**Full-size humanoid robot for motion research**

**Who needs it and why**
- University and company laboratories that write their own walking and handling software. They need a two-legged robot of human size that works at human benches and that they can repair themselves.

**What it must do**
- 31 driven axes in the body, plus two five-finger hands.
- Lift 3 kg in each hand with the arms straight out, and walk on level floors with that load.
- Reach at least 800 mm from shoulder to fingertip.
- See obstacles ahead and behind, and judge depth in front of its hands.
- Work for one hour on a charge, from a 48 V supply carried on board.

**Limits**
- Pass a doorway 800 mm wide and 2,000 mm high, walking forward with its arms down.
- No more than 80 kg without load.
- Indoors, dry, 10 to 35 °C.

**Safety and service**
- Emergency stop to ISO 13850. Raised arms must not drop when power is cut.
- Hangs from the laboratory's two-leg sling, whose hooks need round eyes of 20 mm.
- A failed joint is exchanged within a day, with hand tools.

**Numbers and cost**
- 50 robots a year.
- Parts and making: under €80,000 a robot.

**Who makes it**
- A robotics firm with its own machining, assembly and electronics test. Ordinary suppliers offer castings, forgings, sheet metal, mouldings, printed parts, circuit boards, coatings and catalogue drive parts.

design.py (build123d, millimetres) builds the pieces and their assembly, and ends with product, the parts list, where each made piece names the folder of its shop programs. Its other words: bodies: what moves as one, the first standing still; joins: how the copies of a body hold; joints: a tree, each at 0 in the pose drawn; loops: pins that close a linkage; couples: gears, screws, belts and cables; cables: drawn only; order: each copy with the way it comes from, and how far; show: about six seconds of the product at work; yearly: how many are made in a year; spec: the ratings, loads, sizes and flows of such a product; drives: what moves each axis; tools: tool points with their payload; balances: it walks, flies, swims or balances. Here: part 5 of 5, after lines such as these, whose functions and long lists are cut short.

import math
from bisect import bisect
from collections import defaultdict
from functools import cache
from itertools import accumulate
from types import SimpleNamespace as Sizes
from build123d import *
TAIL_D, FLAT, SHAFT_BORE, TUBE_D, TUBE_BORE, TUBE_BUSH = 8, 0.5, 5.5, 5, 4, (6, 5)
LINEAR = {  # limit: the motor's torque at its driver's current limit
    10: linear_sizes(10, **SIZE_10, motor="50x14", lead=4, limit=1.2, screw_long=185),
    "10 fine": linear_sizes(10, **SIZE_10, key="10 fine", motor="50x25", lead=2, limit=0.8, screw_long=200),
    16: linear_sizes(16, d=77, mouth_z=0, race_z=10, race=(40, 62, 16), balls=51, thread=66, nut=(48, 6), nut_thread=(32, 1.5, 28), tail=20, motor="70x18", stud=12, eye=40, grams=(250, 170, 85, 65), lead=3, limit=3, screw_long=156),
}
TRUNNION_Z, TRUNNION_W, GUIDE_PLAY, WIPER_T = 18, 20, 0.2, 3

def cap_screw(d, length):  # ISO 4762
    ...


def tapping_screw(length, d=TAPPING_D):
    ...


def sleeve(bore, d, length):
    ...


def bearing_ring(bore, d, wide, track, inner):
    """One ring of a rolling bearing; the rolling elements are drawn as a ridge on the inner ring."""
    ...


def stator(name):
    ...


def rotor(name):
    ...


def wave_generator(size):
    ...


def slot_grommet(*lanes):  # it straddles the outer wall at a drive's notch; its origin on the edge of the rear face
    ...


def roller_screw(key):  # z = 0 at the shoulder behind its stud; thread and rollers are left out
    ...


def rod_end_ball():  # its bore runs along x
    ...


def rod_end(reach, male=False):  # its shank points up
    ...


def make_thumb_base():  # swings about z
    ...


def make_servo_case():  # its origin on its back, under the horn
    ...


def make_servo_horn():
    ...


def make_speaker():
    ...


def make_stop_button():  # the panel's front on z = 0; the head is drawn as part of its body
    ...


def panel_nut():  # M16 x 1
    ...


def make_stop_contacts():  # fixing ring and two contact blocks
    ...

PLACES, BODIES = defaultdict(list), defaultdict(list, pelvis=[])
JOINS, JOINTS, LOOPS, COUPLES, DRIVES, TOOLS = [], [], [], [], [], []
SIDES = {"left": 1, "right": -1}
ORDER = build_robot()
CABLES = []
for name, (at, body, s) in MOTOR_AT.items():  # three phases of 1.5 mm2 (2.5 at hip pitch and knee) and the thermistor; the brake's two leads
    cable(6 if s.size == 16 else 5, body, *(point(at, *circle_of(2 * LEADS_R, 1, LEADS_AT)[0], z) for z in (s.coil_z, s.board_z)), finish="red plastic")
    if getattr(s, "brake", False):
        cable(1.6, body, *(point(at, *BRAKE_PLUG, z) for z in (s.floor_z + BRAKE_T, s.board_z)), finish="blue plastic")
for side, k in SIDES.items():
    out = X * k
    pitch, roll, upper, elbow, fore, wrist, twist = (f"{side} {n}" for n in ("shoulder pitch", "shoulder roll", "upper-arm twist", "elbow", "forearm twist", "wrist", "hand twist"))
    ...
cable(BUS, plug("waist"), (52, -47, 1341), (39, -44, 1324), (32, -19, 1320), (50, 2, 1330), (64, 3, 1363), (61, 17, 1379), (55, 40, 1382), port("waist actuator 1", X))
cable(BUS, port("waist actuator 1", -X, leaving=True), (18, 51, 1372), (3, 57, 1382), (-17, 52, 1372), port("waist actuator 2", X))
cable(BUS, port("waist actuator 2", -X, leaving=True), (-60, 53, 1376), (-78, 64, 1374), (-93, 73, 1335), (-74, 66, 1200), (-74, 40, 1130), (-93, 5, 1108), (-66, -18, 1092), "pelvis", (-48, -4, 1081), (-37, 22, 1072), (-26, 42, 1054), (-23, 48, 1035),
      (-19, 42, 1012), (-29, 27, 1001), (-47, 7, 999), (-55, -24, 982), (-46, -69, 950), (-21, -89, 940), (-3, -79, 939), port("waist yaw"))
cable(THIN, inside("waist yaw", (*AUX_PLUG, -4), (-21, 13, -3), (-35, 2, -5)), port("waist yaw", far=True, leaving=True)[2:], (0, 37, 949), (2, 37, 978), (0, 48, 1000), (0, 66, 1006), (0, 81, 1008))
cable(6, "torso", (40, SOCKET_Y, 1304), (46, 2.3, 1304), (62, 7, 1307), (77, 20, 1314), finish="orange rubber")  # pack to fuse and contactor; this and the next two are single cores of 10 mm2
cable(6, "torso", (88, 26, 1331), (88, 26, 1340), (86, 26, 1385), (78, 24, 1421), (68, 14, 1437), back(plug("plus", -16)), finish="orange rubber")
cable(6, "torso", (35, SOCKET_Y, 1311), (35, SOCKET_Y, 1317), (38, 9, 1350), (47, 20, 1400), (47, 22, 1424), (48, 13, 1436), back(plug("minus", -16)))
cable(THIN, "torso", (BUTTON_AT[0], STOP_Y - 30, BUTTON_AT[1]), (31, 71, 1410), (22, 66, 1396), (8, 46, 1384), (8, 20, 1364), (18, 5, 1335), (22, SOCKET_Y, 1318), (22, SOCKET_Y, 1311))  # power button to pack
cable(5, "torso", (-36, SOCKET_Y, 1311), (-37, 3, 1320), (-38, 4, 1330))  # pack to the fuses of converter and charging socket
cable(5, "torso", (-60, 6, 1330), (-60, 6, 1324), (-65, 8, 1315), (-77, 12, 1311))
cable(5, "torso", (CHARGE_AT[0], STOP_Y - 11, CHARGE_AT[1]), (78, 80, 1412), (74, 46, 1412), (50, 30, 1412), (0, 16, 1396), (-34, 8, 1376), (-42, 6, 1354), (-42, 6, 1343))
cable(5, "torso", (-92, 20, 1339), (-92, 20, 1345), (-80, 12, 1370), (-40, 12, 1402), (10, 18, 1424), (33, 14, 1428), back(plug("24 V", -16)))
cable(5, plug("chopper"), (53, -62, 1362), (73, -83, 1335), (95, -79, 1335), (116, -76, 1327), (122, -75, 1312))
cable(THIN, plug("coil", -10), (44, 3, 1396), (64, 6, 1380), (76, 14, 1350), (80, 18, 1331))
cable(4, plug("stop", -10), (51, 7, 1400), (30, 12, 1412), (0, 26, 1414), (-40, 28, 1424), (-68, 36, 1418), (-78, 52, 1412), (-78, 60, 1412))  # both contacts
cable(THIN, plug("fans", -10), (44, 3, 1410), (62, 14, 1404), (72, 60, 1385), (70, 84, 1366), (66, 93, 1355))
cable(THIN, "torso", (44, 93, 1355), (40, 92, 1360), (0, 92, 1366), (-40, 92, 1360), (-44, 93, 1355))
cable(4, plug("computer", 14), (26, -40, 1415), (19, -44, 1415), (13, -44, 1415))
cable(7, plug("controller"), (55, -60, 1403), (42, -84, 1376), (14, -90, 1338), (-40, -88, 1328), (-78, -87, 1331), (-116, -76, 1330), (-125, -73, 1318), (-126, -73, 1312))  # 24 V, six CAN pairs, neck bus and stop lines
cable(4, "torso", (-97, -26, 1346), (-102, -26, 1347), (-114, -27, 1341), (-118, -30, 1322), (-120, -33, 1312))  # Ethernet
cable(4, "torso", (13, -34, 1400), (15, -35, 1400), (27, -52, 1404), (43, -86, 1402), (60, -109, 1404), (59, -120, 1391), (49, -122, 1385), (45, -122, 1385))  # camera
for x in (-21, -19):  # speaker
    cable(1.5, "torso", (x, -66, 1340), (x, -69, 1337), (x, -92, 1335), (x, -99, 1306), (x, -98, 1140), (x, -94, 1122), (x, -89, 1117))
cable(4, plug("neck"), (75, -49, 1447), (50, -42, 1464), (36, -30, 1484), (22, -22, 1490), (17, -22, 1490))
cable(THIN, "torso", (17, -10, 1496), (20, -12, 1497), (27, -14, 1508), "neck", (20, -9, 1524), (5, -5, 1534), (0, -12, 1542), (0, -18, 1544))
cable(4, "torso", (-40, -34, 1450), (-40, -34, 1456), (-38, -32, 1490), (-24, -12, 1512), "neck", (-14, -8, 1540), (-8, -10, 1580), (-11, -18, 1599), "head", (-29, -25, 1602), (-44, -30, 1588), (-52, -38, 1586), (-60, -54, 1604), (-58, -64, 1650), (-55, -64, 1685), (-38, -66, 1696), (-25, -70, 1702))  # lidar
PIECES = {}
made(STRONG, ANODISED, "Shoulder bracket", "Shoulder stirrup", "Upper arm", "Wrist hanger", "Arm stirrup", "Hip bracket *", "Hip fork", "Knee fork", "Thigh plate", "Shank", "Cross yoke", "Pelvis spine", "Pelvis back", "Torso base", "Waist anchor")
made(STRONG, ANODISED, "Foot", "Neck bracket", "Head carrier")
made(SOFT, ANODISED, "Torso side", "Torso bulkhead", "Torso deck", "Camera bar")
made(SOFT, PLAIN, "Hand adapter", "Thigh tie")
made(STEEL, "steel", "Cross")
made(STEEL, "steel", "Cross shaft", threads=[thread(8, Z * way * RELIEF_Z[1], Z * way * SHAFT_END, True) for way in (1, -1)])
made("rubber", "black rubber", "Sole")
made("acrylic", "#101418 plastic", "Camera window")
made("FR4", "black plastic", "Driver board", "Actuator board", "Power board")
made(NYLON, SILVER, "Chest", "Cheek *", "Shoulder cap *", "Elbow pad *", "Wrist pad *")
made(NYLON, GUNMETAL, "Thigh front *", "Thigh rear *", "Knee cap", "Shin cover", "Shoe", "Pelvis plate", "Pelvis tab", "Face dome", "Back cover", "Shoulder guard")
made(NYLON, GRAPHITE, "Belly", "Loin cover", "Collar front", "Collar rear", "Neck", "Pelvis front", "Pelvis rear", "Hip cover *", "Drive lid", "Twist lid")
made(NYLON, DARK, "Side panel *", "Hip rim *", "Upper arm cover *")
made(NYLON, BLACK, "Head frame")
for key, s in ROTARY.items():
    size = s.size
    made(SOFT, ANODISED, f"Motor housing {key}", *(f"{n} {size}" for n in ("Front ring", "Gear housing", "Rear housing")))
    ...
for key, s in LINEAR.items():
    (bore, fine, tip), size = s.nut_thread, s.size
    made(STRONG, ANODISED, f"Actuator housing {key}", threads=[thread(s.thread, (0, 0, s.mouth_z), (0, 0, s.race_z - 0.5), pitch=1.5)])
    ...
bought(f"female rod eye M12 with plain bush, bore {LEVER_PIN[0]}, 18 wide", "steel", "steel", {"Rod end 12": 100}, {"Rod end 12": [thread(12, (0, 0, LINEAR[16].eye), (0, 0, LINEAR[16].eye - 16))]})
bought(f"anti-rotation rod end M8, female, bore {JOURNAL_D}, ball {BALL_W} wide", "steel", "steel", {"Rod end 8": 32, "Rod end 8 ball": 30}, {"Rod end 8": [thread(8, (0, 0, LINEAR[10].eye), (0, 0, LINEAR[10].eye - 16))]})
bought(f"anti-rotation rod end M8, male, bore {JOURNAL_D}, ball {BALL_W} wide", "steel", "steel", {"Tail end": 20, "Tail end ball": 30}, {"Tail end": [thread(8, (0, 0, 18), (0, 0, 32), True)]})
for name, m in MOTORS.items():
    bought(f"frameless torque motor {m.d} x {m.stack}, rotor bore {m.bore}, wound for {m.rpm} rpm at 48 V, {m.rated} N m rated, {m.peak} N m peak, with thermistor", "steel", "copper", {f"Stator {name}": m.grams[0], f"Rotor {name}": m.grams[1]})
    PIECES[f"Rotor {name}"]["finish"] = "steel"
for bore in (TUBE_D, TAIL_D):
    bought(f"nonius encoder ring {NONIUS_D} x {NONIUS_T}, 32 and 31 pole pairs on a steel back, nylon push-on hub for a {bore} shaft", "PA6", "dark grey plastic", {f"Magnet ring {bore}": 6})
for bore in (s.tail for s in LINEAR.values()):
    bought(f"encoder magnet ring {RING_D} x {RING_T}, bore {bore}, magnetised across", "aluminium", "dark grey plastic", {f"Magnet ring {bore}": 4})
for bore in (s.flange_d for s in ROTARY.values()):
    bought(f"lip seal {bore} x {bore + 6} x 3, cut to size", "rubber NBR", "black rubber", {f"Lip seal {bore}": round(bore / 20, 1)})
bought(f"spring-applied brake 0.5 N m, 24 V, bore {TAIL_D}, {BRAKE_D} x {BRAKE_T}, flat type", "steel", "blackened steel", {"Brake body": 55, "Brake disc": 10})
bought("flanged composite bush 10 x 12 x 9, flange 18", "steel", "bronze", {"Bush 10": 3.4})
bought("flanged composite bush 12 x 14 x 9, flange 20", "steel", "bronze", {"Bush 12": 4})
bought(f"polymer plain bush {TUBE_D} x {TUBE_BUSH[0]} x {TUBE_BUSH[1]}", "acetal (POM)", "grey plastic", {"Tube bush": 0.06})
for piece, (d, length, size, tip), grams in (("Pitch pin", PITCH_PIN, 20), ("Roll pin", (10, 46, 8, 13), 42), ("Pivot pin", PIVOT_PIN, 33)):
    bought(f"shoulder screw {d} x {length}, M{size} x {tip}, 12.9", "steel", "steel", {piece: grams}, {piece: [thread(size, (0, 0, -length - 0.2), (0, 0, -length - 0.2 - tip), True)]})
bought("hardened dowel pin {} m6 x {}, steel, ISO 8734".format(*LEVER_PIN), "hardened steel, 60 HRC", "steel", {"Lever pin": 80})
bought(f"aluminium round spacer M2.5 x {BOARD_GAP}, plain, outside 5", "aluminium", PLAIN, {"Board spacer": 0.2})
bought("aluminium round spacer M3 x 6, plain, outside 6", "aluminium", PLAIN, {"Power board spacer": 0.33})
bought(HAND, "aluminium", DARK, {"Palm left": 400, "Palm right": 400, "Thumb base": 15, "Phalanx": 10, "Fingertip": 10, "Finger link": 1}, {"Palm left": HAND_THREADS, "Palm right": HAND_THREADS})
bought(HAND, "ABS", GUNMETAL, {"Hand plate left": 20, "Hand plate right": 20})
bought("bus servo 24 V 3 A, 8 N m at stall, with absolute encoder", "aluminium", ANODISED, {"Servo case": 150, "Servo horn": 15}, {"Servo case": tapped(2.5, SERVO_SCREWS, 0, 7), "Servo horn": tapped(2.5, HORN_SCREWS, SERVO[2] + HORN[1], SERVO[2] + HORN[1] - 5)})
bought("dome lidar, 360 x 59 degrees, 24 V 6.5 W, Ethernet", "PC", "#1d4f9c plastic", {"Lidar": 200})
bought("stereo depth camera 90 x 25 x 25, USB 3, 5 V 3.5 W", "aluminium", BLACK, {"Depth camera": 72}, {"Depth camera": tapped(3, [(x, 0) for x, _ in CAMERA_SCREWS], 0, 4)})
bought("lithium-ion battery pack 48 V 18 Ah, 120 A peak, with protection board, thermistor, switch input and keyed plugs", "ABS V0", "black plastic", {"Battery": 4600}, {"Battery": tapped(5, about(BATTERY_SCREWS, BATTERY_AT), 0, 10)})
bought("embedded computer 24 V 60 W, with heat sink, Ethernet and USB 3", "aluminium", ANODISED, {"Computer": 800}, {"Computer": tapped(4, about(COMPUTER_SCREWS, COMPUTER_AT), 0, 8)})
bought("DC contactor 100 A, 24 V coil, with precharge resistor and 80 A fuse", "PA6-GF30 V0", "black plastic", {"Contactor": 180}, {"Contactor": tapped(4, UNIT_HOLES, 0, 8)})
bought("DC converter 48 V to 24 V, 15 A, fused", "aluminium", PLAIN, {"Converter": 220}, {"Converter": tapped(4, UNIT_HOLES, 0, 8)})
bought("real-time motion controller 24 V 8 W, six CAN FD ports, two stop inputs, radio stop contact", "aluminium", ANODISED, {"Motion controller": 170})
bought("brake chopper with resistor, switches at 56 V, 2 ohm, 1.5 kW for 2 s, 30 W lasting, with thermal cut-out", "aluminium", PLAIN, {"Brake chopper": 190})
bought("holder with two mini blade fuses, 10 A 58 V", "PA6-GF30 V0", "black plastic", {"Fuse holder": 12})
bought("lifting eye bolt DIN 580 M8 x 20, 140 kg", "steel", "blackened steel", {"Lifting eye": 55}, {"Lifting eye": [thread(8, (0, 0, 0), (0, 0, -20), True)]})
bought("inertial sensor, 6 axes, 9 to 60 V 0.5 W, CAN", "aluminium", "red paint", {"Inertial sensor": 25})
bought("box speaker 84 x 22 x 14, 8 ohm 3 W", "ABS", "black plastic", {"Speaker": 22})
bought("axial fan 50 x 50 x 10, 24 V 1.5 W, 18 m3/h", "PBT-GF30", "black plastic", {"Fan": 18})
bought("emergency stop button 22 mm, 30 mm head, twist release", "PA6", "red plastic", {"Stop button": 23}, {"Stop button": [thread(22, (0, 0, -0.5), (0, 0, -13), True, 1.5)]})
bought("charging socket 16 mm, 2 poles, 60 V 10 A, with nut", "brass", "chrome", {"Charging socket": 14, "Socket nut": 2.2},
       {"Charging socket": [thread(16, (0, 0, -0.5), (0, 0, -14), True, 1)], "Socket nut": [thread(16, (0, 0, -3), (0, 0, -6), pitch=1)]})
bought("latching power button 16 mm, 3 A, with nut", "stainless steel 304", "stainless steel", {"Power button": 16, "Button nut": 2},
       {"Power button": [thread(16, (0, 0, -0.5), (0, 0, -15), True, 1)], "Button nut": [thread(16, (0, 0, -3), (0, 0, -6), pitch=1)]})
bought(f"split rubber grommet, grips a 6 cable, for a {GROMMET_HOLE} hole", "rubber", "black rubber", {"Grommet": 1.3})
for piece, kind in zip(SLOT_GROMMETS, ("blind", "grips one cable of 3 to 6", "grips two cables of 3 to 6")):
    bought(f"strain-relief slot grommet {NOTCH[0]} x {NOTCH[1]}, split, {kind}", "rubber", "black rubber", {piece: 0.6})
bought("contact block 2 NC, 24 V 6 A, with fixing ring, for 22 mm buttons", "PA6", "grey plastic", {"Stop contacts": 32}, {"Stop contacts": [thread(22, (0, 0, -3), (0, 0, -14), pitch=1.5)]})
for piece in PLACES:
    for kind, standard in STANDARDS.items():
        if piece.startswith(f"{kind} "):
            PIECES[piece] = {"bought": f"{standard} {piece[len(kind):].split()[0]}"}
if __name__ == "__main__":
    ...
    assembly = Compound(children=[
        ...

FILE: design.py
        *[at * roller_screw(16) for at in PLACES["Roller screw 16"]],  # Roller screw 16
        *[at * rotor("50x8") for at in PLACES["Rotor 50x8"]],  # Rotor 50x8
        *[at * rotor("50x14") for at in PLACES["Rotor 50x14"]],  # Rotor 50x14
        *[at * rotor("50x25") for at in PLACES["Rotor 50x25"]],  # Rotor 50x25
        *[at * rotor("60x10") for at in PLACES["Rotor 60x10"]],  # Rotor 60x10
        *[at * rotor("70x10") for at in PLACES["Rotor 70x10"]],  # Rotor 70x10
        *[at * rotor("70x18") for at in PLACES["Rotor 70x18"]],  # Rotor 70x18
        *[at * rotor("85x13") for at in PLACES["Rotor 85x13"]],  # Rotor 85x13
        *[at * cap_screw(2.5, 6) for at in PLACES["Screw M2.5x6"]],  # Screw M2.5x6
        *[at * cap_screw(2.5, 8) for at in PLACES["Screw M2.5x8"]],  # Screw M2.5x8
        *[at * cap_screw(2.5, 10) for at in PLACES["Screw M2.5x10"]],  # Screw M2.5x10
        *[at * cap_screw(2.5, 14) for at in PLACES["Screw M2.5x14"]],  # Screw M2.5x14
        *[at * cap_screw(2.5, 18) for at in PLACES["Screw M2.5x18"]],  # Screw M2.5x18
        *[at * cap_screw(3, 8) for at in PLACES["Screw M3x8"]],  # Screw M3x8
        *[at * cap_screw(3, 10) for at in PLACES["Screw M3x10"]],  # Screw M3x10
        *[at * cap_screw(3, 12) for at in PLACES["Screw M3x12"]],  # Screw M3x12
        *[at * cap_screw(3, 14) for at in PLACES["Screw M3x14"]],  # Screw M3x14
        *[at * cap_screw(3, 35) for at in PLACES["Screw M3x35"]],  # Screw M3x35
        *[at * cap_screw(3, 45) for at in PLACES["Screw M3x45"]],  # Screw M3x45
        *[at * cap_screw(4, 8) for at in PLACES["Screw M4x8"]],  # Screw M4x8
        *[at * cap_screw(4, 10) for at in PLACES["Screw M4x10"]],  # Screw M4x10
        *[at * cap_screw(4, 12) for at in PLACES["Screw M4x12"]],  # Screw M4x12
        *[at * cap_screw(4, 14) for at in PLACES["Screw M4x14"]],  # Screw M4x14
        *[at * cap_screw(4, 16) for at in PLACES["Screw M4x16"]],  # Screw M4x16
        *[at * cap_screw(4, 18) for at in PLACES["Screw M4x18"]],  # Screw M4x18
        *[at * cap_screw(4, 25) for at in PLACES["Screw M4x25"]],  # Screw M4x25
        *[at * cap_screw(4, 35) for at in PLACES["Screw M4x35"]],  # Screw M4x35
        *[at * cap_screw(4, 60) for at in PLACES["Screw M4x60"]],  # Screw M4x60
        *[at * cap_screw(4, 65) for at in PLACES["Screw M4x65"]],  # Screw M4x65
        *[at * cap_screw(5, 12) for at in PLACES["Screw M5x12"]],  # Screw M5x12
        *[at * cap_screw(5, 14) for at in PLACES["Screw M5x14"]],  # Screw M5x14
        *[at * cap_screw(5, 16) for at in PLACES["Screw M5x16"]],  # Screw M5x16
        *[at * cap_screw(5, 18) for at in PLACES["Screw M5x18"]],  # Screw M5x18
        *[at * cap_screw(5, 22) for at in PLACES["Screw M5x22"]],  # Screw M5x22
        *[at * cap_screw(5, 30) for at in PLACES["Screw M5x30"]],  # Screw M5x30
        *[at * cap_screw(5, 80) for at in PLACES["Screw M5x80"]],  # Screw M5x80
        *[at * cap_screw(6, 16) for at in PLACES["Screw M6x16"]],  # Screw M6x16
        *[at * cap_screw(6, 22) for at in PLACES["Screw M6x22"]],  # Screw M6x22
        *[at * cap_screw(8, 25) for at in PLACES["Screw M8x25"]],  # Screw M8x25
        *[at * make_servo_case() for at in PLACES["Servo case"]],  # Servo case
        *[at * make_servo_horn() for at in PLACES["Servo horn"]],  # Servo horn
        *[at * slot_grommet(0) for at in PLACES["Slot grommet"]],  # Slot grommet
        *[at * panel_nut() for at in PLACES["Socket nut"]],  # Socket nut
        *[at * make_speaker() for at in PLACES["Speaker"]],  # Speaker
        *[at * stator("50x8") for at in PLACES["Stator 50x8"]],  # Stator 50x8
        *[at * stator("50x14") for at in PLACES["Stator 50x14"]],  # Stator 50x14
        *[at * stator("50x25") for at in PLACES["Stator 50x25"]],  # Stator 50x25
        *[at * stator("60x10") for at in PLACES["Stator 60x10"]],  # Stator 60x10
        *[at * stator("70x10") for at in PLACES["Stator 70x10"]],  # Stator 70x10
        *[at * stator("70x18") for at in PLACES["Stator 70x18"]],  # Stator 70x18
        *[at * stator("85x13") for at in PLACES["Stator 85x13"]],  # Stator 85x13
        *[at * make_stop_button() for at in PLACES["Stop button"]],  # Stop button
        *[at * make_stop_contacts() for at in PLACES["Stop contacts"]],  # Stop contacts
        *[at * rod_end(32, True) for at in PLACES["Tail end"]],  # Tail end
        *[at * rod_end_ball() for at in PLACES["Tail end ball"]],  # Tail end ball
        *[at * tapping_screw(9.5) for at in PLACES["Tapping screw 2.9x9.5"]],  # Tapping screw 2.9x9.5
        *[at * tapping_screw(13) for at in PLACES["Tapping screw 2.9x13"]],  # Tapping screw 2.9x13
        *[at * tapping_screw(16) for at in PLACES["Tapping screw 2.9x16"]],  # Tapping screw 2.9x16
        *[at * tapping_screw(35) for at in PLACES["Tapping screw 2.9x35"]],  # Tapping screw 2.9x35
        *[at * bearing_ring(*LINEAR[10].race, LINEAR[10].balls, True) for at in PLACES["Thrust bearing 10 inner ring"]],  # Thrust bearing 10 inner ring
        *[at * bearing_ring(*LINEAR[10].race, LINEAR[10].balls, False) for at in PLACES["Thrust bearing 10 outer ring"]],  # Thrust bearing 10 outer ring
        *[at * bearing_ring(*LINEAR[16].race, LINEAR[16].balls, True) for at in PLACES["Thrust bearing 16 inner ring"]],  # Thrust bearing 16 inner ring
        *[at * bearing_ring(*LINEAR[16].race, LINEAR[16].balls, False) for at in PLACES["Thrust bearing 16 outer ring"]],  # Thrust bearing 16 outer ring
        *[at * make_thumb_base() for at in PLACES["Thumb base"]],  # Thumb base
        *[at * sleeve(TUBE_D + 0.06, *TUBE_BUSH) for at in PLACES["Tube bush"]],  # Tube bush
        *[at * slot_grommet(-4, 4) for at in PLACES["Twin slot grommet"]],  # Twin slot grommet
        *[at * wave_generator(17) for at in PLACES["Wave generator 17"]],  # Wave generator 17
        *[at * wave_generator(20) for at in PLACES["Wave generator 20"]],  # Wave generator 20
        *[at * wave_generator(25) for at in PLACES["Wave generator 25"]],  # Wave generator 25
        *[at * wave_generator(32) for at in PLACES["Wave generator 32"]],  # Wave generator 32
        *[at * sleeve(10, 16, WIPER_T) for at in PLACES["Wiper 10"]],  # Wiper 10
        *[at * sleeve(16, 22, WIPER_T) for at in PLACES["Wiper 16"]],  # Wiper 16
    ])


def both_sides(**angles):
    return {f"{side} {name.replace('upper_arm', 'upper-arm').replace('_', ' ')}": angle for side in SIDES for name, angle in angles.items()}


def leg(side, hip=0, knee=0, ankle=0, roll=0, yaw=0, tilt=0):
    return {f"{side} {name}": angle for name, angle in zip(("hip pitch", "knee", "ankle pitch", "hip roll", "hip yaw", "ankle roll"), (hip, knee, ankle, roll, yaw, tilt))}


GRIP = {"index_finger": 45, "middle_finger": 50, "ring_finger": 55, "little_finger": 60, "thumb": 5}
POSES = [
    (1.2, {**both_sides(shoulder_pitch=30, shoulder_roll=16, upper_arm_twist=-10, elbow=62, forearm_twist=20, wrist=-25, thumb_swing=78), "neck pitch": 10}),
    (1.2, {**both_sides(shoulder_pitch=45, elbow=35, wrist=10, **GRIP), "waist pitch": 16, "waist yaw": 20, "neck yaw": 15}),
    (1.4, {**both_sides(shoulder_pitch=15, elbow=100, hand_twist=30), "waist pitch": 0, "waist yaw": 0, "waist roll": -4, "neck yaw": -30, "neck pitch": -5, **leg("left", 50, 85, -12, 7, 12, 8)}),
    (0.8, {**leg("left"), "waist roll": 0}),
    (1, {**leg("right", 50, 85, 20, 7, 12, 8), "waist roll": 4, "waist yaw": -25, "neck yaw": 30}),
    (0.8, {**leg("right"), "waist roll": 0, "waist yaw": 0, "neck yaw": 0}),
]
SHOW, pose = [], {d["joint"]: 0 for d in DRIVES}
for seconds, change in POSES:
    pose = {**pose, **change}
    SHOW.append({"move": pose, "seconds": seconds})

product = {
    "name": "Full-size electric humanoid",
    "yearly": 50,
    "pieces": PIECES,
    "bodies": dict(BODIES),
    "joins": JOINS,
    "joints": JOINTS,
    "loops": LOOPS,
    "couples": COUPLES,
    "drives": DRIVES,
    "tools": TOOLS,
    "balances": True,
    # Rails
    # 48 V: the 18 Ah pack, 120 A peak, by 10 mm2 through the 80 A fuse and the contactor to two M5 terminals of the power board, which has nine fused feeds and the brake chopper's.
    #   Each leg has three of 15 A, 30 A for a second: hip roll and hip yaw (13 A rated), hip actuator and inner ankle actuator (15 A), knee actuator and outer ankle actuator (15 A).
    #   Each arm (seven drives and the hand) and the waist (two actuators, waist yaw, inertial sensor) has one. The controller keeps each feed under 30 A and the pack under 110 A.
    #   A feed is one cable with a CAN pair from board to board, on XT30 (2+2) plugs (15 A, 30 A peak), gripped in the grommets; the last board's switch puts in 120 ohm.
    #   Hands and inertial sensor hang on a driver board's 2 A fuse. Converter and charging socket (8 A) each have a 10 A fuse at the pack.
    # 24 V: the converter, 15 A, to the power board: computer 2.5 A, motion controller 0.4 A, neck servos 6 A through the stop circuit,
    #   fans 0.15 A, contactor coil 0.3 A. The computer feeds the lidar (Ethernet), the depth camera (USB) and the speaker.
    # 5 V and 3.3 V: made on each motor's board for its encoders, processor and CAN; its gate driver runs from the bus.
    # Each of the 29 motors has its board in its housing: three phases (20 A peak, 28 A at hip pitch and knee) and a thermistor by the red lead, soldered in plated holes.
    #   Driver board: the brake of an arm drive by the blue lead (24 V by pulse width); two nonius sensors read the rings of rotor and output, both absolute.
    #   Actuator board: one sensor reads the rotor's ring, and a counter on a back-up cell follows its turns while the bus is off, so the stroke is known in any pose.
    #   It is zeroed once, with the robot hanging straight from its lifting eyes.
    # The stop button's two contacts, and the radio stop in the first, each hold one of two power transistors in series. The controller sees them open and has 2 s to crouch;
    #   then either transistor cuts the neck servos and the contactor's coil, and so every feed, and the arms' brakes close. Legs and waist have none: what their motors give back goes to the chopper.
    # The power button on the back switches the pack's outputs.
    "cables": CABLES,
    "order": list(ORDER),
    "show": SHOW,
    "spec": {"grams": 65000, "volts": 48},
}
